Maintenance fitters, small workshops and training schools need a swivel bench vise with a small anvil. They hold steel and pipe for filing, sawing and tapping, turn the work to suit the light or a long piece, and straighten small parts with a light hammer. One person lifts the vise onto the bench and bolts it down near the front edge. Long upright pieces must be able to hang down past the bench.

The vise is used daily, indoors, among filings and oil, and is greased only now and then. Filings fall on it from above and must not drop straight onto the screw. The jaw should follow the handle at once in both directions, and the handle should not clatter when it drops. Users will sometimes pull far too hard. That must not break the vise suddenly. The swivel is set and locked by hand, without a loose tool.

This is a middle-priced product: cost matters, but it must feel solid and last for years. Processes and suppliers are open.

| Need | Target or limit |
|---|---|
| Yearly volume | 5,000 |
| Jaw width | at least 110 mm |
| Opening | at least 125 mm |
| Depth for work, below the jaw top | at least 65 mm |
| Grip from 200 N at the end of the handle | at least 7 kN, over the whole opening |
| Swivel | full circle, locks at any angle |
| Hold of the swivel, locked with a hand force of 50 N | at least 60 Nm |
| Anvil | flat, at least 60 mm square, carries 1,500 N |
| Jaw top above the bench | at most 195 mm |
| Length, shut | at most 380 mm |
| Mass | at most 13 kg |
| Bench fixing (existing benches) | four M12 bolts on a 115 mm square |

The designer's answer:

**What the loads ask for**

The work sits high and the screw must run low, so every kilonewton of grip also tries to tip the moving jaw. I put the middle of the jaw plates 94.5 mm above the screw. At 9.6 kN, which 200 N on the handle will turn out to give, the tipping moment is 9.6 × 94.5 = 910 Nm. This moment sizes the slide, its guide and the jaw necks. The swivel sees much less: a 250 N sideways push on the open jaw, 225 mm from the axis, is 56 Nm.

**A channel that guides the jaw and roofs the screw**

One choice is two round steel bars beside the screw. Even at the minimum 65 mm depth, the grip acts about 70 mm above the screw. If the bars are to stay under 340 MPa at an overload of 24 kN (1,680 Nm), each must be over 29 mm thick. With the 18 mm screw between them they fill more than 76 mm of width, and the thread lies open to filings.

I choose an inverted channel, 43.6 mm wide and 51.6 mm high, in a 44 × 52 mm tunnel. Its roof is 8 mm thick and its walls are a little over 6 mm. At 910 Nm it carries about 77 MPa of tension on top and 126 MPa of compression along its lower edges. Ductile iron 500-7 has a proof stress of 320 MPa. The channel also covers the screw.

At 140 mm of opening, 92 mm of slide is still in the tunnel. That sets the length: the slide's rear end stands 149 mm behind the swivel axis when shut, and the whole vise is 337 mm long.

**Stacking the height**

The base takes 35 mm, the shelf under the slide 9 mm and the slide 51.6 mm. The jaw top is at 174 mm. Near the moving jaw the slide keeps its cast top at about 98 mm, so the usable depth is 76 mm. The shelf ends 2 mm behind the fixed jaw's gripping face, which itself stands 10 mm in front of the base ring. Upright work beside the slide can hang past the bench.

**Screw, nut and handle**

The spindle is Tr18 × 4 in C45. A two-start thread would halve the turns, but its 9° lead angle exceeds the friction angle of 7°, and only the thrust washer would then hold the grip. Single start gives 4.6°.

The handle is 210 mm long and slides through the spindle head. At its shorter throw the end ball is 169 mm from the axis, so 200 N gives 33.9 Nm. With grease (friction 0.12), thread and washer need 3.03 Nm per kilonewton, so the pull is 11.2 kN. Friction on the tipped slide takes part of it. The grip is 9.6 kN nearly shut and 8.9 kN fully open. A 198 mm handle would reach only 157 mm and, with screw and slide dry, give about 6.6 kN, short of the 7 kN needed.

A thread cut in the body would lie deep inside the tunnel, so the nut is a separate ductile iron piece on the tunnel floor. A 15.8 mm round key takes the pull. The pull acts 29 mm above the middle of the key and tips the nut over its toe. The front M8 screw, 47 mm behind the toe, would hold 11.2 × 29 / 47 = 6.9 kN alone. Tightened to 20 Nm, it has about 12 kN of preload.

The handle is the fuse. It is 11 mm mild steel and starts to bend at about 46 Nm at the head (131 mm³ × 350 MPa).

A spring between the front wall and a split pin carries the jaw out. It is compressed 5 mm at 11.6 N/mm, which is 58 N. I estimate the slide's drag at 26 N, still to be tested.

**Locking the swivel from the sides**

The slide and nut fill the middle, so a central clamp bolt could not be reached from above. Instead, two M8 screws with tommy bars, 98 mm apart, draw a ring up under a lip in the base. The bars are 82 mm long, and 50 N at 64 mm on each gives about 4.0 kN in all. One screw would give half of this and pull askew.

With 68 mm bars, pushed at 50 mm, the body would shift 0.3° at about 50 Nm, as the lock screws take up play in their holes.

A flat ring under a flat lip would hold about 71 Nm at a friction of 0.15, little above the 60 Nm needed. A cone at 30° from the axis raises the contact force, and the hold becomes 92 Nm. It is too steep to stick, and having no teeth it locks at any angle. Slackened by 170°, the screws let the ring drop 0.6 mm.

**Making 5,000 a year**

- **Castings.** Sand casting suits the body, moving jaw, base, nut and lock ring: the shapes are hollow, and the volume does not pay for metal dies. It asks for draft, fillets and 2 mm of stock on machined faces. Body and moving jaw are cast on their sides, with cores for tunnel and channel. The base is grey iron, since the grip closes inside the parts above it. The others are ductile.
- **Jaw plates.** 42CrMo4 flat bar, serrated and counterbored while soft, then hardened.
- **Bar parts.** The spindle's head is upset and its thread cut. Lock screws are turned. Tommy bars are cut from wire and pinched after fitting.
- **Handle.** One ball is cold headed, and the other is upset once the bar is through the spindle.
- **Spring and rubber rings.** The spring is coiled with closed ends, and the NBR rings are compression moulded.
- **Bought.** Cap screws, hexagon screws, spring lock washers, 19 × 30 × 3 washers and the split pin.

**Putting it together**

1. Screw a plate to the body. Put the nut in the tunnel with its screws finger tight from below.
2. Seat the body on the base, bring the lock ring in from below and wind in the lock screws, with their tommy bars already fitted.
3. Screw the other plate to the moving jaw. Lay the spring between its two washers in the pocket: 30 mm free, in 31 mm.
4. Fit handle and rubber rings to the spindle in a jig and upset the second ball. Put the third washer on the spindle, pass it through the jaw, hold the spring back and fit the split pin from below.
5. Enter the slide and wind it in. With the jaw shut, so that the spindle lines up the nut, tighten the nut screws.

**Check against the brief**

| Need | Verdict |
|---|---|
| Jaw width | met, 125 mm |
| Opening | met, 140 mm with the nut's 36 mm thread engaged |
| Depth | met, 76 mm |
| Grip | met when greased, 8.9 kN at the worst opening; to be tested when dry, about 6.6 × 169 / 157 = 7.1 kN (friction 0.15), to be measured with screw and slide dry, as their friction is a guess |
| Full circle | met with bolt heads on top: 10 mm of head and washer under 15 mm of room; **missed with nuts on top**, as the shelf strikes the bolt ends; the fitting sheet asks for heads on top, and the buyer must say whether any bench has fixed studs |
| Hold of swivel | to be tested; 92 Nm at a friction of 0.15, but above about 50 × 64 / 50 = 64 Nm, little more than the need, the body first shifts 0.3° as the lock screws take up play in their holes |
| Anvil | met, over 65 mm square; 1,500 N on the 22 mm roof gives about 5 MPa, and the whole face lies inside the base rim |
| Height, length | met, 174 mm and 337 mm |
| Mass | met, 11.5 kg |
| Bench fixing | met, 15 mm holes on a 115 mm square |
| Overload | to be tested; when the handle folds, the slide sees about 315 MPa, just under its proof stress of 320 MPa, and its roots and the nut's may yield locally; the stresses there must be worked out before release, and the roots thickened if they could crack |
| Jaw follows handle; no clatter | to be tested |
| Filings | met from above; there are no seals |
| Years of daily use | not shown; wear of thread, thrust washer and slide with little grease, and fatigue at the slide's roots, must be worked out and tested before release |
| Cost | not costed; castings, machining and bought parts must be priced at 5,000 a year before release |

One limit needs a warning. There is no opening stop, as on most bench vises: the thread leaves the nut at about 170 mm, so work wider than 140 mm must not be clamped, and the freed jaw can fall on a foot. A line milled across the slide's top comes out of the front of the tunnel at 140 mm; with the jaw nearly shut, it also shows behind the body. It is 3 mm wide but only 0.3 mm deep, with a round bottom, as the top is in tension. The instructions say to clamp nothing once the line shows at the front and to hold the jaw when winding it out. Whether that is enough, or the slide must get a stop, is still to be asked of the buyer.

Two more limits stay open until the buyer says whether they suit the users. With the locks slack and the jaw far out, the body tips about 0.3° until the ring catches the lip. With the jaw swung over the bench, the handle cannot pass below the screw, which is only 70 mm up, and must be worked about half a turn at a time.

design.py (build123d, millimetres) builds the pieces and their assembly, and ends with product, the parts list, where each made piece names the folder of its shop programs. Its other words: bodies: what moves as one, the first standing still; joins: how the copies of a body hold; joints: a tree, each at 0 in the pose drawn; after: joints that move first; holds_by: the pair that keeps a setting, or hand, or load; stops: copies that meet at the end of a range; couples: gears, screws, belts and cables; springs: their two ends; order: each copy with the way it comes from, and how far; show: about six seconds of the product at work; stands: false if it is held, hung or bolted down; mounted: what a wall, door or bench holds; set: formed after fitting; comes_out: pulls right out; edge: stands at a table's edge; carries: the load of its use; yearly: how many are made in a year; spec: the ratings, loads, sizes and flows of such a product.

FILE: design.py
"""Swivel bench vise with anvil, 125 mm jaws. The swivel axis is Z, the jaws open toward +Y."""
from functools import cache
from math import cos, hypot, radians, sin, sqrt, tan

from build123d import *


# Castings
DRAFT, EDGE_R, SMALL_R, ROOT_R = 1.5, 2.5, 1.5, 4
STOCK, CORE_PRINT = 2, 20
FAR = 200  # reach of a cut that runs right through

# Base
BASE_H, BASE_R, RIM_R, BASE_TURN = 35, 74.5, 65, 6
BOLT_SQUARE, BOLT_HOLE, BOLT_MOUTH = 115, 15, 16.5  # for four M12 bench bolts, put in heads up so that the shelf swings over them
BOLT_R = BOLT_SQUARE / sqrt(2)
LUG_H, LUG_R, LUG_DRAFT, LUG_FLANK, LUG_BLEND = 19, 14.5, 4, 22, 25
SEAT_H, SEAT_D, SCOOP_R, SCOOP_DRAFT = 20, 23, 14, 10
BASE_WALL, LIP_Z, LIP_BORE, RECESS_D = 6, 30, 112, 125
CONE_ANGLE = 30  # the seat of the lock ring, under the lip, from the axis; it is left dry
CONE_SLOPE = tan(radians(CONE_ANGLE))
RECESS_Z = LIP_Z - (RECESS_D - LIP_BORE) / 2 / CONE_SLOPE

# Body
FLANGE_R, FLANGE_Z, CROWN_Z = 66.5, 44, 48.5
SPIGOT_D, SPIGOT_Z = LIP_BORE - 0.4, 31
NECK_W, NECK_Y, BODY_REAR = 68, 40, -53
ANVIL_W, ANVIL_Z, ANVIL_T, ANVIL_FRONT, ANVIL_EDGE = 81, 118, 15, 36, 1
ANVIL_CLIP, REAR_CLIP, FRONT_CLIP, CLIP_R = 11.5, 14, 18, 3
GUTTER_Y, GUTTER_Z, GUTTER_R = 38.5, 119.5, 3  # the anvil's face runs out here, clear of the neck
FLOOR_Z, TUNNEL_W, TUNNEL_H = 44, 44, 52
RELIEF_W, RELIEF_Z = 51, (51, 85)
ROOF_Z, WALLS_FRONT = 112, 47
THROAT_Y, THROAT_Z, THROAT_R, SHELF_Y, SHELF_Z, CHEEK_Z = 74, 136, 10, 83, 60, 80

# Jaws
JAW_Y, JAW_TOP = 85, 174
PLATE_L, PLATE_H, PLATE_T = 125, 19, 9
PLATE_Z = JAW_TOP - PLATE_H / 2
WING_L, WING_DEPTH, WING_Z, WING_BLEND, WING_R = 122, 31, 144, 14, 6
BROW_Z, BROW_SLOPE, BROW_DEPTH, BROW_R = 170, 8, 46, 22
FRONT_BROW_DEPTH, LEDGE, LEDGE_Z = 29, 6, 148
TOOTH_PITCH, TOOTH_DEPTH, TOOTH_FIELD, TOOTH_COUNT = 5, 1, 12, 28
SCREW_D, SCREW_PITCH, SCREW_L, SCREW_HEAD, SCREW_HEAD_H, SCREW_KEY, SCREW_SOCKET = 5, 0.8, 12, 8.5, 5, 4, 2.75  # ISO 4762 M5
SCREW_SPAN, SCREW_DROP, SCREW_HOLE, SCREW_BORE, SCREW_SINK, SINK_R, SCREW_TAP, SCREW_DRILL = 70, 3, 5.5, 9.5, 6, 0.5, 10.5, 12
SCREW_X, SCREW_Z = (-SCREW_SPAN / 2, SCREW_SPAN / 2), PLATE_Z - SCREW_DROP

# Moving jaw
SLIDE_PLAY = 0.4
SLIDE_W, SLIDE_H, SLIDE_END = TUNNEL_W - SLIDE_PLAY, TUNNEL_H - SLIDE_PLAY, -149
CHANNEL_W, CHANNEL_Z, CHANNEL_R = 30, 87.5, 5
HEAD_Y, HEAD_ROOT, CHEST_Y, CHEST_Z, CHEST_R = 100, 7, 146, 96, 60
POCKET_W, POCKET_Y, POCKET_Z, WALL_Y = 40, 105, 90, 136
NOSE_Y, NOSE_D, NOSE_FLARE, NOSE_BORE = 150, 36, 4, 18.5
RUNOUT_R, SIDE_END, BAND_END, BAND_Z, TOP_END = 10, 87, 76, 86, 75  # where the milled faces of the slide run out
LINE_R, LINE_DEPTH = 4, 0.3  # the line that warns of the widest opening; shallow and round, as the slide's top is in tension

# Spindle and nut, Tr18 x 4 to ISO 2904
# Thread, thrust washer, slide and lock screws are greased at assembly
AXIS_Z, TRAVEL = 70, 140  # the nut is fully engaged over the whole travel
THREAD_D, LEAD, FLANK, THREAD_ROOT, THREAD_GAP = 18, 4, 15, 13.5, 1.4
SHANK_L, THREAD_L, NECK_D, NECK_L, TIP_CHAMFER = 254, 182, 13, 8, 2.5
BOSS_D, BOSS_L, BOSS_R, BOSS_ROOT, HANDLE_HOLE = 27, 35, 3, 0.4, 11.5
WASHER_BORE, WASHER_D, WASHER_T = 19, 30, 3  # ISO 7092 size 18
SPRING_D, SPRING_WIRE, SPRING_L, SPRING_FREE, SPRING_COILS = 25, 2.5, 19, 24, 3
PIN_HOLE, PIN_D, PIN_LEGS, PIN_EYE, PIN_EYE_H, PIN_GAP = 4, 3.6, (25, 29), 7.1, 8, 0.04  # split pin ISO 1234 4 x 25
PIN_SUNK, PIN_STRAIGHT, PIN_BEND = 1.2, 16.3, 2.2  # eye and legs lie against the mouths of the hole
BOSS_Y = NOSE_Y + WASHER_T
SPRING_Y = WALL_Y - WASHER_T - SPRING_L
PIN_Y = SPRING_Y - WASHER_T - PIN_D / 2
NUT_Y, NUT_L, NUT_D, NUT_MINOR, NUT_MAJOR, NUT_GAP, NUT_MOUTH = 39, 36, 26, 14, 18.5, 1.35, 19
NUT_HEEL, HEEL_BORE, HEEL_MOUTH = 14, 19, 20.5  # behind its thread the barrel runs on, clear of the spindle, and braces the foot up to the front screw
NUT_CROWN, FOOT_W, FOOT_H, FOOT_TAIL, FOOT_TOE, SOLE = 0.6, 24, 14, 52, 23, AXIS_Z - FLOOR_Z
KEY_D, KEY_H, KEY_PLAY, KEY_Y = 16, 6, 0.2, 42  # the round key takes the pull of the spindle
FOOT_SCREW_D, FOOT_SCREW_L, FOOT_SCREW_AF, FOOT_SCREW_HEAD = 8, 25, 13, 5.3  # ISO 4017 M8
FOOT_HOLE, FOOT_SCREW_Y = 9, (-3, 15)
SPLIT_BORE, SPLIT_D, SPLIT_T, SPLIT_GAP = 8.1, 14.8, 2, 0.5  # DIN 127 B M8, pressed flat

# Handle
HANDLE_D, HANDLE_L, HANDLE_Y, HANDLE_X = 11, 210, 176, 2.5
BALL_D, BALL_R = 16, 5.5
BALL_L = BALL_R + sqrt(BALL_R**2 - (HANDLE_D / 2 - BALL_D / 2 + BALL_R) ** 2)
BUFFER_D, BUFFER_L, BUFFER_GAP = 19, 6.5, 5
BUFFER_BORE = HANDLE_D - 0.4

# Swivel locks
LOCK_X, LOCK_Z, LOCK_D, LOCK_H, LOCK_EDGE = 49, 43.5, 15.5, 32.5, 0.6
LOCK_THREAD, LOCK_PITCH, LOCK_L, LOCK_THREAD_L, LOCK_TIP, LOCK_HOLE = 8, 1.25, 30, 19, 0.9, 8.5
LOCK_SEAT, COLLAR_D, COLLAR_H, COLLAR_R = 13, 12.5, 3.5, 0.4  # the head stands on a collar, so that the seat's cutter passes the anvil
BAR_D, BAR_L, BAR_Z, BAR_HOLE = 6, 82, 23, 6.8
PINCH_W, PINCH_T, PINCH_L, PINCH_RUN, PINCH_R = 8, 4, 4, 2, 0.8
BAR_Y, BAR_YAW, BAR_ROLL = 4.5, (1.5, 6.5), (-25, 90)
RING_D, RING_HUB, RING_BORE, RING_BOSS_R, RING_BLEND = 122, 116, 100, 10, 8
RING_Z, RING_RIM_Z, RING_TOP = 11, 19, SPIGOT_Z - 2

UP = (Align.CENTER, Align.CENTER, Align.MIN)
DOWN = (Align.CENTER, Align.CENTER, Align.MAX)
BEHIND = (Align.CENTER, Align.MAX, Align.MIN)
SLOPE = tan(radians(DRAFT))
BOLT_PLACES = PolarLocations(BOLT_R, 4, 45).locations


def outline(*corners):
    """A face through corners (u, v), or (u, v, radius) where they are rounded."""
    clockwise = sum(p[0] * q[1] - q[0] * p[1] for p, q in zip(corners, corners[1:] + corners[:1])) < 0
    face = Face(Wire.make_polygon([c[:2] for c in (corners[::-1] if clockwise else corners)]))
    for u, v, *radius in corners:
        if radius:
            face = face.fillet_2d(radius[0], [face.vertices().sort_by_distance((u, v))[0]])
    return face


def both_sides(*corners):
    """An outline that is symmetric about u = 0, from its right half."""
    return outline(*corners, *[(-c[0], *c[1:]) for c in reversed(corners) if c[0]])


def drawn(profile, reach):
    """A side profile (y, z) that runs from the parting at x = 0 out to reach, with draft."""
    return Plane.YZ * Solid.extrude_taper(profile, (0, 0, reach), DRAFT)


def drafted_sole(z, half_width):
    """The sand under a face that is machined at z: it leaves the stock, and draft from the parting."""
    ridge = z - STOCK - half_width * SLOPE
    return Solid.extrude(Plane.XZ.offset(FAR) * both_sides((0, ridge), (FAR, ridge + FAR * SLOPE), (FAR, -1)), (0, 2 * FAR, 0))


def on_plane(shapes, axis, at):
    """The edges or faces that lie flat in the plane square to axis."""
    k = tuple(axis.direction).index(1)
    boxes = [(s, s.bounding_box()) for s in shapes]
    return ShapeList(s for s, b in boxes if abs(tuple(b.min)[k] - at) < 0.01 and abs(tuple(b.max)[k] - at) < 0.01)


def thread_grooves(root_r, crest_r, gap, start, turns):
    """The turns of a right-hand trapezoidal groove about Z, which is gap wide at its root."""
    mouth = gap + 2 * abs(crest_r - root_r) * tan(radians(FLANK))
    section = Plane.XZ * outline((root_r, -gap / 2), (crest_r, -mouth / 2), (crest_r, mouth / 2), (root_r, gap / 2))
    turn = Solid.sweep(section, Wire([Edge.make_helix(LEAD, LEAD, root_r)]), is_frenet=True)
    return [Pos(0, 0, start + k * LEAD) * turn for k in range(turns)]


def base_plan(z):
    """The ring with its four lugs at height z."""
    ring = BASE_R - (BASE_R - RIM_R) * z / BASE_H
    tip, flank = LUG_R - z * tan(radians(LUG_DRAFT)), radians(LUG_FLANK)
    with BuildSketch() as plan:
        with Locations(*BOLT_PLACES):
            Circle(tip)
            add(outline(*[(tip * sin(flank) - run * cos(flank), side * (tip * cos(flank) + run * sin(flank)))
                          for side, run in ((1, 0), (1, BOLT_R / 2), (-1, BOLT_R / 2), (-1, 0))]))
        with Locations(Rot(0, 0, 45)):
            Circle(ring)
        fillet([v for v in plan.vertices() if abs(hypot(v.X, v.Y) - ring) < 0.01], LUG_BLEND)
    return Pos(0, 0, z) * plan.face()


def cone_r(z):
    """The radius at height z of the cone on which the lock ring meets the base."""
    return LIP_BORE / 2 + (LIP_Z - z) * CONE_SLOPE


def base_core():
    """The flared hollow under the lip."""
    mouth, bore = BASE_R - BASE_WALL, LIP_BORE / 2 - STOCK
    with BuildPart() as core:
        with BuildSketch(Plane.XZ):
            add(outline((0, -STOCK), (mouth, -STOCK), (cone_r(RING_Z) - STOCK, RING_Z - 1), (bore, LIP_Z - 1),
                        (bore - 0.5, BASE_H + STOCK), (0, BASE_H + STOCK)))
        revolve(axis=Axis.Z)
    return core.part


@cache
def base_casting():
    top = BASE_H + STOCK
    with BuildPart() as base:
        loft([base_plan(-STOCK), base_plan(top + 1)], ruled=True)
        with BuildSketch(Plane.XZ):  # rim, slope of the gussets, top of the lugs
            add(outline((0, -STOCK), (FAR, -STOCK), (FAR, LUG_H), (BOLT_R, LUG_H, 10), (RIM_R - STOCK - 1, top), (0, top)))
        revolve(axis=Axis.Z, mode=Mode.INTERSECT)
        brim = [e for e in base.edges() if e.center().Z > LUG_H - 0.1]
        fillet(max(brim, key=lambda e: hypot(e.center().X, e.center().Y)), SMALL_R)
        add(base_core(), mode=Mode.SUBTRACT)
        with Locations(*[Pos(0, 0, LUG_H) * p for p in BOLT_PLACES]):  # room for the bolt heads
            Cone(SCOOP_R, SCOOP_R + BASE_H * tan(radians(SCOOP_DRAFT)), BASE_H, align=UP, mode=Mode.SUBTRACT)
        with Locations(*[Pos(0, 0, LUG_H - STOCK) * p for p in BOLT_PLACES]):  # raised bolt seats
            Cone(SEAT_D / 2 + 0.5, SEAT_D / 2 - 0.5, SEAT_H - LUG_H + 2 * STOCK, align=UP)
    return base.part


def make_base():
    with BuildPart() as base:
        add(base_casting())
        split(bisect_by=Plane.XY)
        split(bisect_by=Plane.XY.offset(BASE_H), keep=Keep.BOTTOM)
        with BuildSketch(Plane.XZ):  # recess, conical seat and bore of the lip
            add(outline((0, 0), (RECESS_D / 2, 0), (RECESS_D / 2, RECESS_Z), (LIP_BORE / 2, LIP_Z), (LIP_BORE / 2, BASE_H), (0, BASE_H)))
        revolve(axis=Axis.Z, mode=Mode.SUBTRACT)
        with Locations(*[Pos(0, 0, SEAT_H) * p for p in BOLT_PLACES]):
            Cylinder(SEAT_D / 2 + 0.5, 2 * STOCK, align=UP, mode=Mode.SUBTRACT)
            CounterSinkHole(BOLT_HOLE / 2, BOLT_MOUTH / 2, SEAT_H, 90)
    return base.part


def brow(side, depth):
    """The corners of a jaw's side profile from under its ledge, over the top to its back; side -1 is the fixed jaw."""
    fall = tan(radians(BROW_SLOPE))
    lip = PLATE_T - LEDGE
    return [(JAW_Y + side * lip, LEDGE_Z, ROOT_R), (JAW_Y + side * lip, BROW_Z + LEDGE * fall, ROOT_R),
            (JAW_Y + side * depth, BROW_Z - (depth - PLATE_T) * fall, BROW_R)]


def jaw_casting(side, profile):
    """The right half of a neck of that side profile, which blends into the wing behind the plate."""
    back, front = JAW_Y + side * WING_DEPTH, JAW_Y - side * WING_DEPTH
    with BuildPart() as jaw:
        Box(NECK_W / 2, 2 * FAR, 3 * FAR, align=(Align.MIN, Align.CENTER, Align.CENTER))
        wing = outline((back, WING_Z, WING_R), (back, FAR, WING_R), (front, FAR, WING_R), (front, WING_Z, WING_R))
        add(drawn(wing, WING_L / 2))
        fillet(on_plane(jaw.faces(), Axis.X, NECK_W / 2)[0].inner_wires()[0].edges(), WING_BLEND)
        add(drawn(profile, WING_L / 2 + 1), mode=Mode.INTERSECT)
        fillet(on_plane(jaw.edges(), Axis.X, NECK_W / 2).sort_by(Axis.Z)[0], EDGE_R)
        fillet(on_plane(jaw.edges(), Axis.X, WING_L / 2), SMALL_R)
    return jaw.part


def tower_plan(half_width, front):
    """The body behind the neck, seen from above, with its rear corners clipped."""
    rear = BODY_REAR + (ANVIL_W / 2 - ANVIL_CLIP) * SLOPE
    clip = rear + REAR_CLIP * (half_width - ANVIL_W / 2 + ANVIL_CLIP) / ANVIL_CLIP
    return [(0, BODY_REAR), (ANVIL_W / 2 - ANVIL_CLIP, rear, CLIP_R), (half_width, clip, CLIP_R), *front]


def tunnel_core():
    """The section of the tunnel as cast: stock on the guides, and relieved between them."""
    guide, relief = TUNNEL_W / 2 - STOCK, RELIEF_W / 2
    low, high = FLOOR_Z + STOCK, FLOOR_Z + TUNNEL_H - STOCK
    return both_sides((0, low - guide * SLOPE), (guide, low, STOCK), (guide, RELIEF_Z[0] - 2), (relief, RELIEF_Z[0], SMALL_R),
                      (relief, RELIEF_Z[1], SMALL_R), (guide, RELIEF_Z[1] + 3), (guide, high, STOCK), (0, high + guide * SLOPE))


def anvil_casting():
    half, top, under = ANVIL_W / 2, ANVIL_Z + STOCK, ANVIL_Z - ANVIL_T
    front = [(half, ANVIL_FRONT - FRONT_CLIP, CLIP_R), (half - ANVIL_CLIP * 4 / 3, ANVIL_FRONT + FRONT_CLIP / 3), (0, ANVIL_FRONT + FRONT_CLIP / 3)]
    face = Pos(0, 0, ANVIL_Z - ANVIL_EDGE) * both_sides(*tower_plan(half, front))
    with BuildPart() as anvil:
        extrude(face, -2 * ANVIL_T)
        extrude(face, ANVIL_EDGE + 2 * STOCK, taper=45)
        with BuildSketch(Plane.XZ):  # it overhangs the walls
            add(both_sides((NECK_W / 2, under - ANVIL_T), (NECK_W / 2, under - ROOT_R, ROOT_R), (half + 1, under + 0.5),
                           (half + 1, top), (0, top + half * SLOPE)))
        extrude(amount=FAR, both=True, mode=Mode.INTERSECT)
        with Locations(*[Plane((0, GUTTER_Y, GUTTER_Z), z_dir=(side, 0, 0)) for side in (-1, 1)]):
            Cone(GUTTER_R, GUTTER_R + half * SLOPE, half, align=UP, mode=Mode.SUBTRACT)
    return anvil.part


@cache
def body_casting():
    under, spigot, half = BASE_H - STOCK, SPIGOT_D / 2 + STOCK, NECK_W / 2
    sole = under - 1.5
    with BuildPart() as body:
        with BuildSketch(Plane.XZ):  # crowned flange on its spigot
            add(outline((0, 0), (spigot, 0), (spigot, under - 1, STOCK), (FLANGE_R, under), (FLANGE_R, FLANGE_Z, EDGE_R), (0, CROWN_Z)))
        revolve(axis=Axis.Z)
        add(drafted_sole(SPIGOT_Z, SPIGOT_D / 2), mode=Mode.SUBTRACT)
        with BuildSketch(Plane.XY.offset(FLANGE_Z)):  # walls of the tunnel
            add(both_sides(*tower_plan(half, [(half, WALLS_FRONT, WING_R), (0, WALLS_FRONT + half * SLOPE)])))
        extrude(amount=ROOF_Z - FLANGE_Z)
        fillet([e for e in body.edges(Select.NEW) if e.bounding_box().max.Z < CROWN_Z + 1], ROOT_R)
        add(anvil_casting())
        jaw = jaw_casting(-1, outline(*brow(-1, BROW_DEPTH), (NECK_Y, sole, ROOT_R), (SHELF_Y, sole, ROOT_R), (SHELF_Y, SHELF_Z, ROOT_R),
                                      (THROAT_Y, CHEEK_Z, THROAT_R), (THROAT_Y, THROAT_Z, THROAT_R)))
        add([jaw, jaw.mirror(Plane.YZ)])
        extrude(Plane.XZ * tunnel_core(), FAR, both=True, mode=Mode.SUBTRACT)
    return body.part


def plate_seat(side):
    """The milled ledge of a jaw and the two tapped holes of its plate."""
    with BuildPart() as seat:
        with Locations((0, JAW_Y, JAW_TOP - PLATE_H)):
            Box(FAR, 2 * PLATE_T, 2 * PLATE_H, align=UP)
        with Locations(*[Plane((x, JAW_Y + side * PLATE_T, SCREW_Z), z_dir=(0, side, 0)) for x in SCREW_X]):
            add(tapped_hole(SCREW_D, SCREW_PITCH, SCREW_TAP, SCREW_DRILL))
    return seat.part


def tapped_hole(d, pitch, tapped, drilled):
    """A blind thread along +Z, with the tap drill's hole and point behind it."""
    r = (d - pitch) / 2
    with BuildPart() as hole:
        with BuildSketch(Plane.XZ):
            add(outline((0, 0), (d / 2, 0), (d / 2, tapped), (r, tapped), (r, drilled), (0, drilled + r / tan(radians(59)))))
        revolve(axis=Axis.Z)
    return hole.part


def make_body():
    with BuildPart() as body:
        add(body_casting())
        with BuildSketch(Plane.XZ):  # bearing face and spigot
            add(outline((0, 0), (FAR, 0), (FAR, BASE_H), (SPIGOT_D / 2, BASE_H), (SPIGOT_D / 2, SPIGOT_Z), (0, SPIGOT_Z)))
        revolve(axis=Axis.Z, mode=Mode.SUBTRACT)
        with Locations((0, ANVIL_FRONT + 1, ANVIL_Z)):  # anvil face, left bare
            Box(FAR, FAR, 2 * STOCK, align=BEHIND, mode=Mode.SUBTRACT)
        with Locations((0, 0, FLOOR_Z)):  # guide of the slide
            Box(TUNNEL_W, FAR, TUNNEL_H, align=UP, mode=Mode.SUBTRACT)
        add(plate_seat(-1), mode=Mode.SUBTRACT)
        with Locations((-LOCK_X, 0, LOCK_Z), (LOCK_X, 0, LOCK_Z)):
            Cylinder(LOCK_SEAT / 2, LOCK_H, align=UP, mode=Mode.SUBTRACT)
            Cylinder(LOCK_HOLE / 2, LOCK_Z, align=DOWN, mode=Mode.SUBTRACT)
        with Locations((0, KEY_Y, FLOOR_Z)):
            Cylinder(KEY_D / 2, FLOOR_Z, align=DOWN, mode=Mode.SUBTRACT)
        with Locations(*[(0, y, FLOOR_Z) for y in FOOT_SCREW_Y]):
            Cylinder(FOOT_HOLE / 2, FLOOR_Z, align=DOWN, mode=Mode.SUBTRACT)
    return body.part


def channel_section(width, roof, y):
    return Plane.XZ.offset(-y) * both_sides((width / 2 + 1, FLOOR_Z - CORE_PRINT), (width / 2, roof, CHANNEL_R))


def channel_core():
    """The channel of the slide, which opens into a pocket that takes the free spring with both its washers."""
    with BuildPart() as core:
        extrude(channel_section(POCKET_W, POCKET_Z, POCKET_Y), WALL_Y - POCKET_Y, dir=(0, 1, 0))
        fillet([e for e in core.edges() if e.center().Z > FLOOR_Z and e.bounding_box().size.Y < 1], STOCK)
        extrude(channel_section(CHANNEL_W, CHANNEL_Z, POCKET_Y), POCKET_Y - SLIDE_END + CORE_PRINT, dir=(0, -1, 0))
    return core.part


@cache
def moving_jaw_casting():
    half = SLIDE_W / 2 + STOCK
    low, high = FLOOR_Z / 2, FLOOR_Z + SLIDE_H + STOCK + half * SLOPE
    with BuildPart() as jaw:
        add(jaw_casting(1, outline(*brow(1, FRONT_BROW_DEPTH), (CHEST_Y, CHEST_Z, CHEST_R), (CHEST_Y, 0, ROOT_R), (HEAD_Y, 0, ROOT_R),
                                   (HEAD_Y, THROAT_Z, THROAT_R))))
        beam = drawn(outline((SLIDE_END, low), (POCKET_Y, low), (POCKET_Y, high), (SLIDE_END, high)), half)
        add(beam.fillet(STOCK, on_plane(beam.edges(), Axis.X, half)))
        fillet(jaw.edges(Select.NEW), HEAD_ROOT)
        mirror(about=Plane.YZ)
        add(drafted_sole(FLOOR_Z, NECK_W / 2), mode=Mode.SUBTRACT)
        with Locations(Plane((0, NOSE_Y + STOCK, AXIS_Z), z_dir=(0, 1, 0))):  # boss for the thrust washer
            Cone(NOSE_D / 2 + NOSE_FLARE, NOSE_D / 2 - NOSE_FLARE, 2 * NOSE_FLARE, align=DOWN)
        add(channel_core(), mode=Mode.SUBTRACT)
    return jaw.part

def make_moving_jaw():
    with BuildPart() as jaw:
        add(moving_jaw_casting())
        split(bisect_by=Plane.XY.offset(FLOOR_Z))
        split(bisect_by=Plane.XZ.offset(-NOSE_Y))
        for end, height in ((SIDE_END, BAND_Z - FLOOR_Z), (BAND_END, SLIDE_H + 2 * STOCK)):  # sides of the slide, shorter under the wings
            with BuildSketch(Plane.XY.offset(FLOOR_Z)):
                with Locations(*[(side * (SLIDE_W / 2 + RUNOUT_R), end - FAR) for side in (-1, 1)]):
                    SlotCenterToCenter(2 * FAR, 2 * RUNOUT_R, rotation=90)
            extrude(amount=height, mode=Mode.SUBTRACT)
        with BuildSketch(Plane.YZ):  # top of the slide, left bare
            with Locations((TOP_END - FAR, FLOOR_Z + SLIDE_H + RUNOUT_R)):
                SlotCenterToCenter(2 * FAR, 2 * RUNOUT_R)
        extrude(amount=NECK_W / 2, both=True, mode=Mode.SUBTRACT)
        line_y = THROAT_Y - TRAVEL - sqrt(LINE_R**2 - (LINE_R - LINE_DEPTH) ** 2)
        with Locations((0, line_y, FLOOR_Z + SLIDE_H - LINE_DEPTH + LINE_R)):  # leaves the tunnel at full travel
            Cylinder(LINE_R, NECK_W, rotation=(0, 90, 0), mode=Mode.SUBTRACT)
        add(plate_seat(1), mode=Mode.SUBTRACT)
        with Locations(Plane((0, NOSE_Y, AXIS_Z), z_dir=(0, 1, 0))):
            Hole(NOSE_BORE / 2, NOSE_Y - WALL_Y + 1)
    return jaw.part

def groove(start, end):
    """A 90 degree serration between two points of the face z = 0."""
    way = Vector(end) - Vector(start)
    vee = Plane(start, x_dir=(-way.Y, way.X, 0), z_dir=way) * both_sides((0, -TOOTH_DEPTH), (2 * TOOTH_DEPTH, TOOTH_DEPTH))
    return Solid.extrude(vee, way)


def make_jaw_plate():
    edge = TOOTH_FIELD / 2
    with BuildPart() as plate:
        Box(PLATE_L, PLATE_H, PLATE_T, align=DOWN)
        add([groove((-PLATE_L, y), (PLATE_L, y)) for y in (-edge, edge)], mode=Mode.SUBTRACT)
        for lean in (edge, -edge):  # two slanted rows make the diamond teeth
            with GridLocations(TOOTH_PITCH, 0, TOOTH_COUNT, 1):
                add(groove((-lean, -edge), (lean, edge)), mode=Mode.SUBTRACT)
        with Locations(*[(x, -SCREW_DROP) for x in SCREW_X]):
            CounterBoreHole(SCREW_HOLE / 2, SCREW_BORE / 2, SCREW_SINK, PLATE_T)
        fillet(on_plane(plate.edges(), Axis.Z, -SCREW_SINK).group_by(SortBy.RADIUS)[-1], SINK_R)
    return plate.part


def make_spindle():
    """The head stands on z = 0, and the shank points to -z."""
    r, neck = THREAD_D / 2, THREAD_L - SHANK_L
    with BuildPart() as spindle:
        with BuildSketch(Plane.XZ):
            add(outline((0, -SHANK_L), (r - TIP_CHAMFER, -SHANK_L), (r, TIP_CHAMFER - SHANK_L), (r, neck - TIP_CHAMFER), (NECK_D / 2, neck),
                        (NECK_D / 2, neck + NECK_L), (r, neck + NECK_L + TIP_CHAMFER), (r, 0, BOSS_ROOT), (BOSS_D / 2, 0),
                        (BOSS_D / 2, BOSS_L, BOSS_R), (0, BOSS_L)))
        revolve(axis=Axis.Z)
        add(thread_grooves(THREAD_ROOT / 2, r + 0.2, THREAD_GAP, -SHANK_L - LEAD / 2, THREAD_L // LEAD + 2), mode=Mode.SUBTRACT)
        with Locations((0, 0, HANDLE_Y - BOSS_Y)):
            Cylinder(HANDLE_HOLE / 2, 2 * BOSS_D, rotation=(0, 90, 0), mode=Mode.SUBTRACT)
        with Locations((0, 0, PIN_Y - BOSS_Y)):
            Cylinder(PIN_HOLE / 2, 2 * THREAD_D, rotation=(90, 0, 0), mode=Mode.SUBTRACT)
    return spindle.part


@cache
def nut_casting():
    """The barrel lies along Z, its thread above z = 0 and its heel below, and the foot on its +y side."""
    r, sole, instep, toe = NUT_D / 2, SOLE + STOCK, SOLE - FOOT_H, FOOT_TOE
    near, far = (KEY_Y - NUT_Y + side * (KEY_D / 2 + STOCK) for side in (-1, 1))
    with BuildPart() as nut:
        with BuildSketch(Plane.XZ):
            add(outline((0, -FOOT_TAIL), (r, -FOOT_TAIL), (r, NUT_L + STOCK, SMALL_R), (0, NUT_L + STOCK + NUT_CROWN)))
        revolve(axis=Axis.Z)
        add(drawn(outline((-sole, -NUT_HEEL), (sole, -NUT_HEEL), (sole, FAR), (-sole, FAR)), NUT_D), mode=Mode.INTERSECT)  # one face with the foot's root
        foot = outline((instep, -FOOT_TAIL, EDGE_R), (sole, -FOOT_TAIL, SMALL_R), (sole, near - 1), (sole + KEY_H, near), (sole + KEY_H, far),
                       (sole, far + 1), (sole, toe, SMALL_R), (0, toe), (0, -NUT_HEEL), (instep, -NUT_HEEL, ROOT_R))
        add(drawn(foot, FOOT_W / 2))
        mirror(about=Plane.YZ)
    return nut.part


def make_spindle_nut():
    under = Plane((0, SOLE, -NUT_Y), x_dir=(1, 0, 0), z_dir=(0, 1, 0))
    with BuildPart() as nut:
        add(nut_casting())
        split(bisect_by=under, keep=Keep.BOTTOM)
        split(bisect_by=Plane.XY.offset(NUT_L), keep=Keep.BOTTOM)
        with Locations(under * Pos(0, -KEY_Y)):
            Cylinder((KEY_D - KEY_PLAY) / 2, KEY_H, align=UP)
        with Locations(*[under * Pos(0, -y) for y in FOOT_SCREW_Y]):
            Hole(FOOT_SCREW_D / 2, FOOT_H + 1)
        with Locations((0, 0, -1)):
            Cylinder(NUT_MINOR / 2, NUT_L + 1, align=UP, mode=Mode.SUBTRACT)
        start = (BOSS_Y - SHANK_L - NUT_Y) % LEAD - 2 * LEAD  # in step with the spindle's thread
        add(thread_grooves(NUT_MAJOR / 2, NUT_MINOR / 2 - 0.2, NUT_GAP, start, NUT_L // LEAD + 3), mode=Mode.SUBTRACT)
        with Locations((0, 0, NUT_L - NUT_MOUTH / 2 + 1)):
            Cone(1, NUT_MOUTH / 2 + 1, NUT_MOUTH / 2, align=UP, mode=Mode.SUBTRACT)
        with BuildSketch(Plane.XZ):  # countersunk bore of the heel
            bore, mouth = HEEL_BORE / 2, HEEL_MOUTH / 2
            add(outline((0, -FOOT_TAIL), (mouth + 1, -FOOT_TAIL), (mouth + 1, -NUT_HEEL - 1), (bore, mouth - bore - NUT_HEEL), (bore, 0), (0, bore / tan(radians(59)))))
        revolve(axis=Axis.Z, mode=Mode.SUBTRACT)
    return nut.part


def make_handle():
    with BuildPart() as handle:
        with BuildSketch(Plane.XZ):
            Rectangle(HANDLE_D, HANDLE_L - 2 * BALL_R)
            with Locations((0, HANDLE_L / 2 - BALL_R), (0, BALL_R - HANDLE_L / 2)):
                SlotOverall(BALL_D, 2 * BALL_R)
            split(bisect_by=Plane.YZ)
        revolve(axis=Axis.Z)
    return handle.part


def ring(bore, d, length):
    with BuildPart() as part:
        Cylinder(d / 2, length, align=UP)
        Hole(bore / 2)
    return part.part


def make_buffer():
    return ring(BUFFER_BORE, BUFFER_D, BUFFER_L)


def make_spring():
    return ring(SPRING_D - 2 * SPRING_WIRE, SPRING_D, SPRING_L)


def make_washer():
    return ring(WASHER_BORE, WASHER_D, WASHER_T)


def make_lock_screw():
    """The collar under the head stands on z = 0, and the shank points to -z."""
    shank, collar, head = LOCK_THREAD / 2, COLLAR_D / 2, LOCK_D / 2
    with BuildPart() as screw:
        with BuildSketch(Plane.XZ):
            add(outline((0, -LOCK_L), (shank, -LOCK_L), (shank, 0, COLLAR_R), (collar, 0), (collar, COLLAR_H, COLLAR_R),
                        (head, COLLAR_H), (head, LOCK_H), (0, LOCK_H)))
        revolve(axis=Axis.Z)
        rims = screw.edges().filter_by(GeomType.CIRCLE)
        chamfer(rims.group_by(SortBy.RADIUS)[-1], LOCK_EDGE)
        chamfer(screw.edges().sort_by(Axis.Z)[0], LOCK_TIP)
        with Locations((0, 0, BAR_Z)):
            Cylinder(BAR_HOLE / 2, 2 * LOCK_D, rotation=(90, 0, 0), mode=Mode.SUBTRACT)
    return screw.part


def make_tommy_bar():
    plain = BAR_L / 2 - PINCH_L - PINCH_RUN
    with BuildPart() as bar:
        Cylinder(BAR_D / 2, plain, align=UP)
        with BuildSketch(Plane.XY.offset(plain)):
            SlotOverall(BAR_D + 0.02, BAR_D)
        with BuildSketch(Plane.XY.offset(plain + PINCH_RUN)):
            SlotOverall(PINCH_W, PINCH_T)
        loft()
        extrude(bar.faces().sort_by(Axis.Z)[-1], PINCH_L)
        fillet(bar.edges().group_by(Axis.Z)[-1], PINCH_R)
        mirror(about=Plane.XY)
    return bar.part


def ring_window(z):
    """The opening of the lock ring at height z, between its two bosses, with draft from the parting under the rim."""
    draft = abs(z - RING_RIM_Z) * SLOPE
    with BuildSketch() as window:
        Circle(RING_BORE / 2 + draft)
        with GridLocations(2 * LOCK_X, 0, 2, 1):
            Circle(RING_BOSS_R - draft, mode=Mode.SUBTRACT)
        fillet(window.vertices(), RING_BLEND + draft)
    return Pos(0, 0, z) * window.face()


@cache
def ring_casting():
    hub, rim, top = RING_HUB / 2, RING_D / 2 + STOCK, RING_TOP + STOCK
    with BuildPart() as casting:
        with BuildSketch(Plane.XZ):
            add(outline((0, RING_Z), (hub - 0.5, RING_Z, SMALL_R), (hub, RING_RIM_Z, STOCK), (rim + 0.2, RING_RIM_Z), (rim, RING_RIM_Z + 3.5),
                        (cone_r(top + 1) + STOCK + 1, top), (0, top)))
        revolve(axis=Axis.Z)
        loft([ring_window(z) for z in (RING_Z, RING_RIM_Z, top)], ruled=True, mode=Mode.SUBTRACT)
    return casting.part


def make_lock_ring():
    with BuildPart() as lock:
        add(ring_casting())
        Cylinder(RING_D / 2, RING_TOP, align=UP, mode=Mode.INTERSECT)
        Cone(cone_r(0), cone_r(LIP_Z), LIP_Z, align=UP, mode=Mode.INTERSECT)
        with Locations((-LOCK_X, 0, RING_TOP), (LOCK_X, 0, RING_TOP)):
            Hole(LOCK_THREAD / 2)
    return lock.part


def make_plate_screw():
    with BuildPart() as screw:
        Cylinder(SCREW_D / 2, SCREW_L, align=DOWN)
        Cylinder(SCREW_HEAD / 2, SCREW_HEAD_H, align=UP)
        chamfer(screw.edges().sort_by(Axis.Z)[0], 0.6)
        chamfer(screw.edges().sort_by(Axis.Z)[-1], 0.4)
        with BuildSketch(Plane.XY.offset(SCREW_HEAD_H)):
            RegularPolygon(SCREW_KEY / 2, 6, major_radius=False)
        extrude(amount=-SCREW_SOCKET, mode=Mode.SUBTRACT)
    return screw.part


def make_foot_screw():
    with BuildPart() as screw:
        Cylinder(FOOT_SCREW_D / 2, FOOT_SCREW_L, align=DOWN)
        chamfer(screw.edges().sort_by(Axis.Z)[0], 0.6)
        with BuildSketch():
            RegularPolygon(FOOT_SCREW_AF / 2, 6, major_radius=False)
        extrude(amount=FOOT_SCREW_HEAD)
    return screw.part


def make_lock_washer():
    with BuildPart() as washer:
        add(ring(SPLIT_BORE, SPLIT_D, SPLIT_T))
        with Locations(Location((SPLIT_D / 2, 0, SPLIT_T / 2), (30, 0, 0))):
            Box(SPLIT_D / 2, SPLIT_GAP, 4 * SPLIT_T, mode=Mode.SUBTRACT)
    return washer.part


def make_cross_pin():
    """The eye stands on z = 0; the legs run down through the spindle and are bent apart behind it."""
    eye = (PIN_EYE - PIN_D) / 2 + PIN_GAP
    centre = PIN_EYE_H - PIN_EYE / 2
    neck = (centre**2 + PIN_GAP**2 - eye**2) / (2 * (eye - PIN_GAP))
    x, z = (neck + PIN_GAP) * eye / (neck + eye), neck * centre / (neck + eye)
    with BuildPart() as pin:
        for side, length in zip((-1, 1), PIN_LEGS):
            with BuildSketch() as wire:
                Circle(PIN_D / 2)
                split(bisect_by=Plane((side * PIN_GAP, 0, 0), z_dir=(side, 0, 0)))
            with BuildLine(Plane.XZ) as leg:
                straight = Line((side * PIN_GAP, 0), (side * PIN_GAP, -PIN_STRAIGHT))
                bend = JernArc((side * PIN_GAP, -PIN_STRAIGHT), (0, -1), PIN_BEND, side * 90)
                PolarLine(bend @ 1, length - straight.length - bend.length, direction=(side, 0))
            sweep(wire.sketch, path=leg.line)
        with BuildLine(Plane.XZ) as loop:
            up = TangentArc((PIN_GAP, 0), (x, z), tangent=(0, 1))
            over = TangentArc((x, z), (-x, z), tangent=up % 1)
            TangentArc((-x, z), (-PIN_GAP, 0), tangent=over % 1)
        sweep(wire.sketch, path=loop.line)
    return pin.part


def on_spindle(y):
    return Location((0, y, AXIS_Z), (-90, 0, 0))


def on_handle(x):
    return Location((HANDLE_X + x, HANDLE_Y, AXIS_Z), (0, 90, 0))


def on_jaw(side):
    """The gripping face of a plate."""
    return Plane((0, JAW_Y, PLATE_Z), x_dir=(side, 0, 0), z_dir=(0, -side, 0)).location


LOCKS = [Pos(x, 0, LOCK_Z) * Rot(0, 0, yaw) for x, yaw in zip((-LOCK_X, LOCK_X), BAR_YAW)]
BUFFER_X = (BALL_L + BUFFER_GAP - HANDLE_L / 2, HANDLE_L / 2 - BALL_L - BUFFER_L)

if __name__ == "__main__":
    plate, plate_screw, foot_screw, washer, buffer = make_jaw_plate(), make_plate_screw(), make_foot_screw(), make_washer(), make_buffer()
    lock_screw, tommy_bar, lock_washer = make_lock_screw(), make_tommy_bar(), make_lock_washer()
    assembly = Compound(children=[
        Rot(0, 0, BASE_TURN) * make_base(),  # Base-1
        Location() * make_body(),  # Body-1
        Location() * make_moving_jaw(),  # Moving jaw-1
        *[on_jaw(side) * plate for side in (-1, 1)],  # Jaw plate
        *[on_jaw(side) * Pos(x, -SCREW_DROP, -SCREW_SINK) * plate_screw for side in (-1, 1) for x in SCREW_X],  # Plate screw
        on_spindle(NUT_Y) * make_spindle_nut(),  # Spindle nut-1
        *[Pos(0, y, SPIGOT_Z - SPLIT_T) * lock_washer for y in FOOT_SCREW_Y],  # Lock washer
        *[Location((0, y, SPIGOT_Z - SPLIT_T), (180, 0, 0)) * foot_screw for y in FOOT_SCREW_Y],  # Nut screw
        on_spindle(BOSS_Y) * make_spindle(),  # Spindle-1
        *[on_spindle(y) * washer for y in (NOSE_Y, SPRING_Y - WASHER_T, WALL_Y - WASHER_T)],  # Washer
        on_spindle(SPRING_Y) * make_spring(),  # Spring-1
        Location((0, PIN_Y, AXIS_Z - THREAD_D / 2 + PIN_SUNK), (180, 0, 0)) * make_cross_pin(),  # Cross pin-1
        on_handle(0) * make_handle(),  # Handle-1
        *[on_handle(x) * buffer for x in BUFFER_X],  # Buffer
        Location() * make_lock_ring(),  # Lock ring-1
        *[place * lock_screw for place in LOCKS],  # Lock screw
        *[place * Location((0, BAR_Y, BAR_Z), (90, 0, 0)) * Rot(0, 0, -roll) * tommy_bar for place, roll in zip(LOCKS, BAR_ROLL)],  # Tommy bar
    ])

TURNS = TRAVEL / LEAD * 360
HANDLE_FREE = (BOSS_D / 2 - HANDLE_X - BUFFER_X[1], -BOSS_D / 2 - HANDLE_X - BUFFER_X[0] - BUFFER_L)
BAR_FREE = BAR_L / 2 - PINCH_L - PINCH_RUN - sqrt((LOCK_D / 2) ** 2 - (BAR_HOLE / 2) ** 2)
LOCK_SWING = 170  # one bite; with the bar slid through for each further bite, the screw comes right out
RING_DROP = LOCK_SWING / 360 * LOCK_PITCH
GRIP = 7000
SIDES = ("left", "right")
BARS_OUT = {"left bar": BAR_FREE - BAR_Y, "right bar": -BAR_FREE - BAR_Y}
LOCKS_SLACK = {"left lock": LOCK_SWING, "right lock": LOCK_SWING}
PAINT = "#303030 paint"  # hammer finish; the anvil, the top of the slide and the running faces are masked and stay bare
product = {
    "name": "Swivel bench vise with anvil, 125 mm",
    "yearly": 5000,
    "pieces": {
        "Base": {"folder": "base", "material": "cast iron", "finish": PAINT},
        "Body": {"folder": "body", "material": "ductile iron", "finish": PAINT},
        "Moving jaw": {"folder": "moving_jaw", "material": "ductile iron", "finish": PAINT},
        "Jaw plate": {"folder": "jaw_plate", "material": "alloy steel 42CrMo4", "finish": "zinc steel"},
        "Spindle": {"folder": "spindle", "material": "steel C45", "finish": "zinc steel"},
        "Spindle nut": {"folder": "spindle_nut", "material": "ductile iron", "finish": "cast iron"},
        "Spring": {"folder": "spring", "material": "spring steel", "finish": "oiled spring steel"},
        "Handle": {"folder": "handle", "material": "cold-heading steel C10C", "finish": "zinc steel", "set": True},  # mild, so that it bends before a casting gives
        "Buffer": {"folder": "buffer", "material": "rubber NBR", "finish": "black rubber"},
        "Lock ring": {"folder": "lock_ring", "material": "ductile iron", "finish": "cast iron"},
        "Lock screw": {"folder": "lock_screw", "material": "free-cutting steel 11SMnPb30", "finish": "zinc steel"},
        "Tommy bar": {"folder": "tommy_bar", "material": "steel C45", "finish": "zinc steel", "set": True},
        "Plate screw": {"bought": "ISO4762 M5x12"},
        "Nut screw": {"bought": "ISO4017 M8x25"},
        "Lock washer": {"bought": "spring lock washer M8, DIN 127 B, 8.1 x 14.8 x 2", "material": "zinc steel", "finish": "zinc steel", "grams": 1.6},
        "Washer": {"bought": "plain washer ISO 7092 size 18, 19 x 30 x 3", "material": "steel", "finish": "zinc steel", "grams": 10},
        "Cross pin": {"bought": "opened split pin ISO1234 4 x 25, in 18 mm pin, zinc-plated steel", "material": "mild steel", "finish": "zinc steel", "grams": 2.9, "set": True},
    },
    "bodies": {
        "base": ["Base-1"],
        "body": ["Body-1", "Jaw plate-1", "Plate screw-1", "Plate screw-2", "Spindle nut-1", "Lock washer-1", "Lock washer-2", "Nut screw-1", "Nut screw-2"],
        "jaw": ["Moving jaw-1", "Jaw plate-2", "Plate screw-3", "Plate screw-4", "Washer-3"],
        "spindle": ["Spindle-1", "Washer-1", "Washer-2", "Spring-1", "Cross pin-1"],
        "handle": ["Handle-1", "Buffer-1", "Buffer-2"],
        "ring": ["Lock ring-1"],
        **{f"{side} screw": [f"Lock screw-{k}"] for k, side in enumerate(SIDES, 1)},
        **{f"{side} bar": [f"Tommy bar-{k}"] for k, side in enumerate(SIDES, 1)},
    },
    # The plate screws and nut screws are also set with thread locker
    "joins": [["Buffer-1", "Handle-1", "press"], ["Buffer-2", "Handle-1", "press"],
              ["Cross pin-1", "Spindle-1", "stake"]],  # its legs are bent over; straightened, it pulls out from below
    "joints": [
        {"name": "swivel", "type": "hinge", "on": "base", "moves": "body", "at": [0, 0, BASE_H], "axis": [0, 0, 1],
         "after": {**BARS_OUT, **LOCKS_SLACK, "ring": RING_DROP}, "holds_by": ["Lock ring-1", "Base-1"]},
        {"name": "jaw", "type": "slide", "on": "body", "moves": "jaw", "at": [0, 0, AXIS_Z], "axis": [0, 1, 0], "range": [0, TRAVEL], "comes_out": True},
        {"name": "spindle", "type": "hinge", "on": "jaw", "moves": "spindle", "at": [0, NOSE_Y, AXIS_Z], "axis": [0, 1, 0], "range": [0, TURNS]},
        {"name": "handle", "type": "slide", "on": "spindle", "moves": "handle", "at": [0, HANDLE_Y, AXIS_Z], "axis": [1, 0, 0], "range": HANDLE_FREE, "holds_by": "hand"},
        {"name": "ring", "type": "slide", "on": "body", "moves": "ring", "at": [0, 0, RING_TOP], "axis": [0, 0, -1], "range": [0, RING_DROP],
         "after": {**BARS_OUT, **LOCKS_SLACK}},
        *[{"name": f"{side} lock", "type": "screw", "on": "ring", "moves": f"{side} screw", "at": place.position, "axis": [0, 0, 1], "pitch": LOCK_PITCH,
           "range": [0, LOCK_SWING], "after": {f"{side} bar": BARS_OUT[f"{side} bar"]}} for side, place in zip(SIDES, LOCKS)],
        *[{"name": f"{side} bar", "type": "slide", "on": f"{side} screw", "moves": f"{side} bar", "at": (place * Pos(0, 0, BAR_Z)).position, "axis": place.y_axis.direction,
           "range": [-BAR_FREE - BAR_Y, BAR_FREE - BAR_Y], "holds_by": "hand"} for side, place in zip(SIDES, LOCKS)],
    ],
    "stops": [{"joint": "jaw", "at": 0, "between": ["Jaw plate-2", "Jaw plate-1"]},
              {"joint": "ring", "at": 0, "between": ["Lock ring-1", "Base-1"]},
              {"joint": "ring", "at": RING_DROP, "between": ["Lock screw-1", "Body-1"]},
              *[{"joint": f"{side} lock", "at": 0, "between": [f"Lock screw-{k}", "Body-1"]} for k, side in enumerate(SIDES, 1)],
              {"joint": "handle", "at": HANDLE_FREE[0], "between": ["Buffer-2", "Spindle-1"]},
              {"joint": "handle", "at": HANDLE_FREE[1], "between": ["Buffer-1", "Spindle-1"]},
              *[{"joint": f"{side} bar", "at": way * BAR_FREE - BAR_Y, "between": [f"Tommy bar-{k}", f"Lock screw-{k}"]} for k, side in enumerate(SIDES, 1) for way in (-1, 1)]],
    "couples": [{"follows": "jaw", "drive": "spindle", "ratio": LEAD / 360, "between": ["Spindle nut-1", "Spindle-1"]}],
    "springs": [{"copy": "Spring-1", "from": ["spindle", [0, SPRING_Y, AXIS_Z]], "to": ["jaw", [0, SPRING_Y + SPRING_L, AXIS_Z]]}],

    "order": [
        {"put": ["Base-1"]},
        {"group": "body", "steps": [
            {"put": ["Body-1"]},
            {"put": ["Jaw plate-1"], "from": [0, 1, 0], "travel": 30},
            {"put": ["Plate screw-1", "Plate screw-2"], "from": [0, 1, 0], "travel": 30},
            {"put": ["Spindle nut-1"], "path": [[0, 0, KEY_H + 1], [0, 110, 0]]},
            {"put": ["Lock washer-1", "Lock washer-2"], "from": [0, 0, -1], "travel": 10},
            {"put": ["Nut screw-1", "Nut screw-2"], "from": [0, 0, -1], "travel": 35}]},  # tightened to 20 Nm last, with the jaw shut, so that the spindle lines the nut up
        {"put": ["@body"], "from": [0, 0, 1], "travel": 30},
        {"put": ["Lock ring-1"], "from": [0, 0, -1], "travel": 40},
        *[{"group": f"{side} lock", "steps": [{"put": [f"Lock screw-{k}"]}, {"put": [f"Tommy bar-{k}"], "from": -place.y_axis.direction, "travel": 60}]}
          for k, (side, place) in enumerate(zip(SIDES, LOCKS), 1)],
        *[{"put": [f"@{side} lock"], "from": [0, 0, 1], "travel": LOCK_L + 5} for side in SIDES],  # wound in, half a turn at a time
        {"group": "jaw", "steps": [
            {"put": ["Moving jaw-1"]},
            {"put": ["Jaw plate-2"], "from": [0, -1, 0], "travel": 30},
            {"put": ["Plate screw-3", "Plate screw-4"], "from": [0, -1, 0], "travel": 30},
            *[{"put": [copy], "from": [0, 0, -1], "travel": 50} for copy in ("Washer-3", "Spring-1", "Washer-2")],
            {"group": "spindle", "steps": [
                {"put": ["Spindle-1"]},
                {"put": ["Buffer-1", "Buffer-2"], "from": [0, 0, 1], "travel": 25},  # into the nests of a jig, in line with the head's cross hole
                {"put": ["Handle-1"], "from": [1, 0, 0], "travel": HANDLE_L + 15},
                {"put": ["Washer-1"], "from": [0, -1, 0], "travel": SHANK_L + 5}]},
            {"put": ["@spindle"], "from": [0, 1, 0], "travel": SHANK_L + 5},
            {"put": ["Cross pin-1"], "from": [0, 0, -1], "travel": 50}]},  # a fork holds the spring back; the legs are opened after half a turn
        {"put": ["@jaw"], "from": [0, 1, 0], "travel": 240},  # wound in by its spindle once the thread meets the nut
    ],
    "show": [{"move": {"spindle": 16 * 360}, "seconds": 2.5, "steady": True},
             {"move": BARS_OUT, "seconds": 0.3},
             {"move": {**LOCKS_SLACK, "ring": RING_DROP}, "seconds": 0.5},
             {"move": {"swivel": 40}, "seconds": 1},
             {"move": {"left lock": 0, "right lock": 0, "ring": 0}, "seconds": 0.5},
             {"move": {"spindle": 0}, "seconds": 2.5, "steady": True}],
    "stands": False,
    "mounted": ["Base-1"],
    "edge": [0, 1, BASE_R + 5],
    "carries": [{"on": ["Body-1"], "newtons": 1500}],

    "spec": {"size": [HANDLE_L, BOSS_Y + BOSS_L - SLIDE_END, JAW_TOP], "grams": 11500, "mates": [["Base-1", f"holes {BOLT_SQUARE}"]],
             "work": [{"drive": "spindle", "by": "arm", "out": "jaw", "travel": TRAVEL, "newtons": GRIP}],
             "loads": [{"on": jaw, "newtons": GRIP, "way": [0, side, 0], "at": [0, JAW_Y + side * PLATE_T, PLATE_Z]}
                       for jaw, side in (("Body-1", -1), ("Moving jaw-1", 1))]},
}
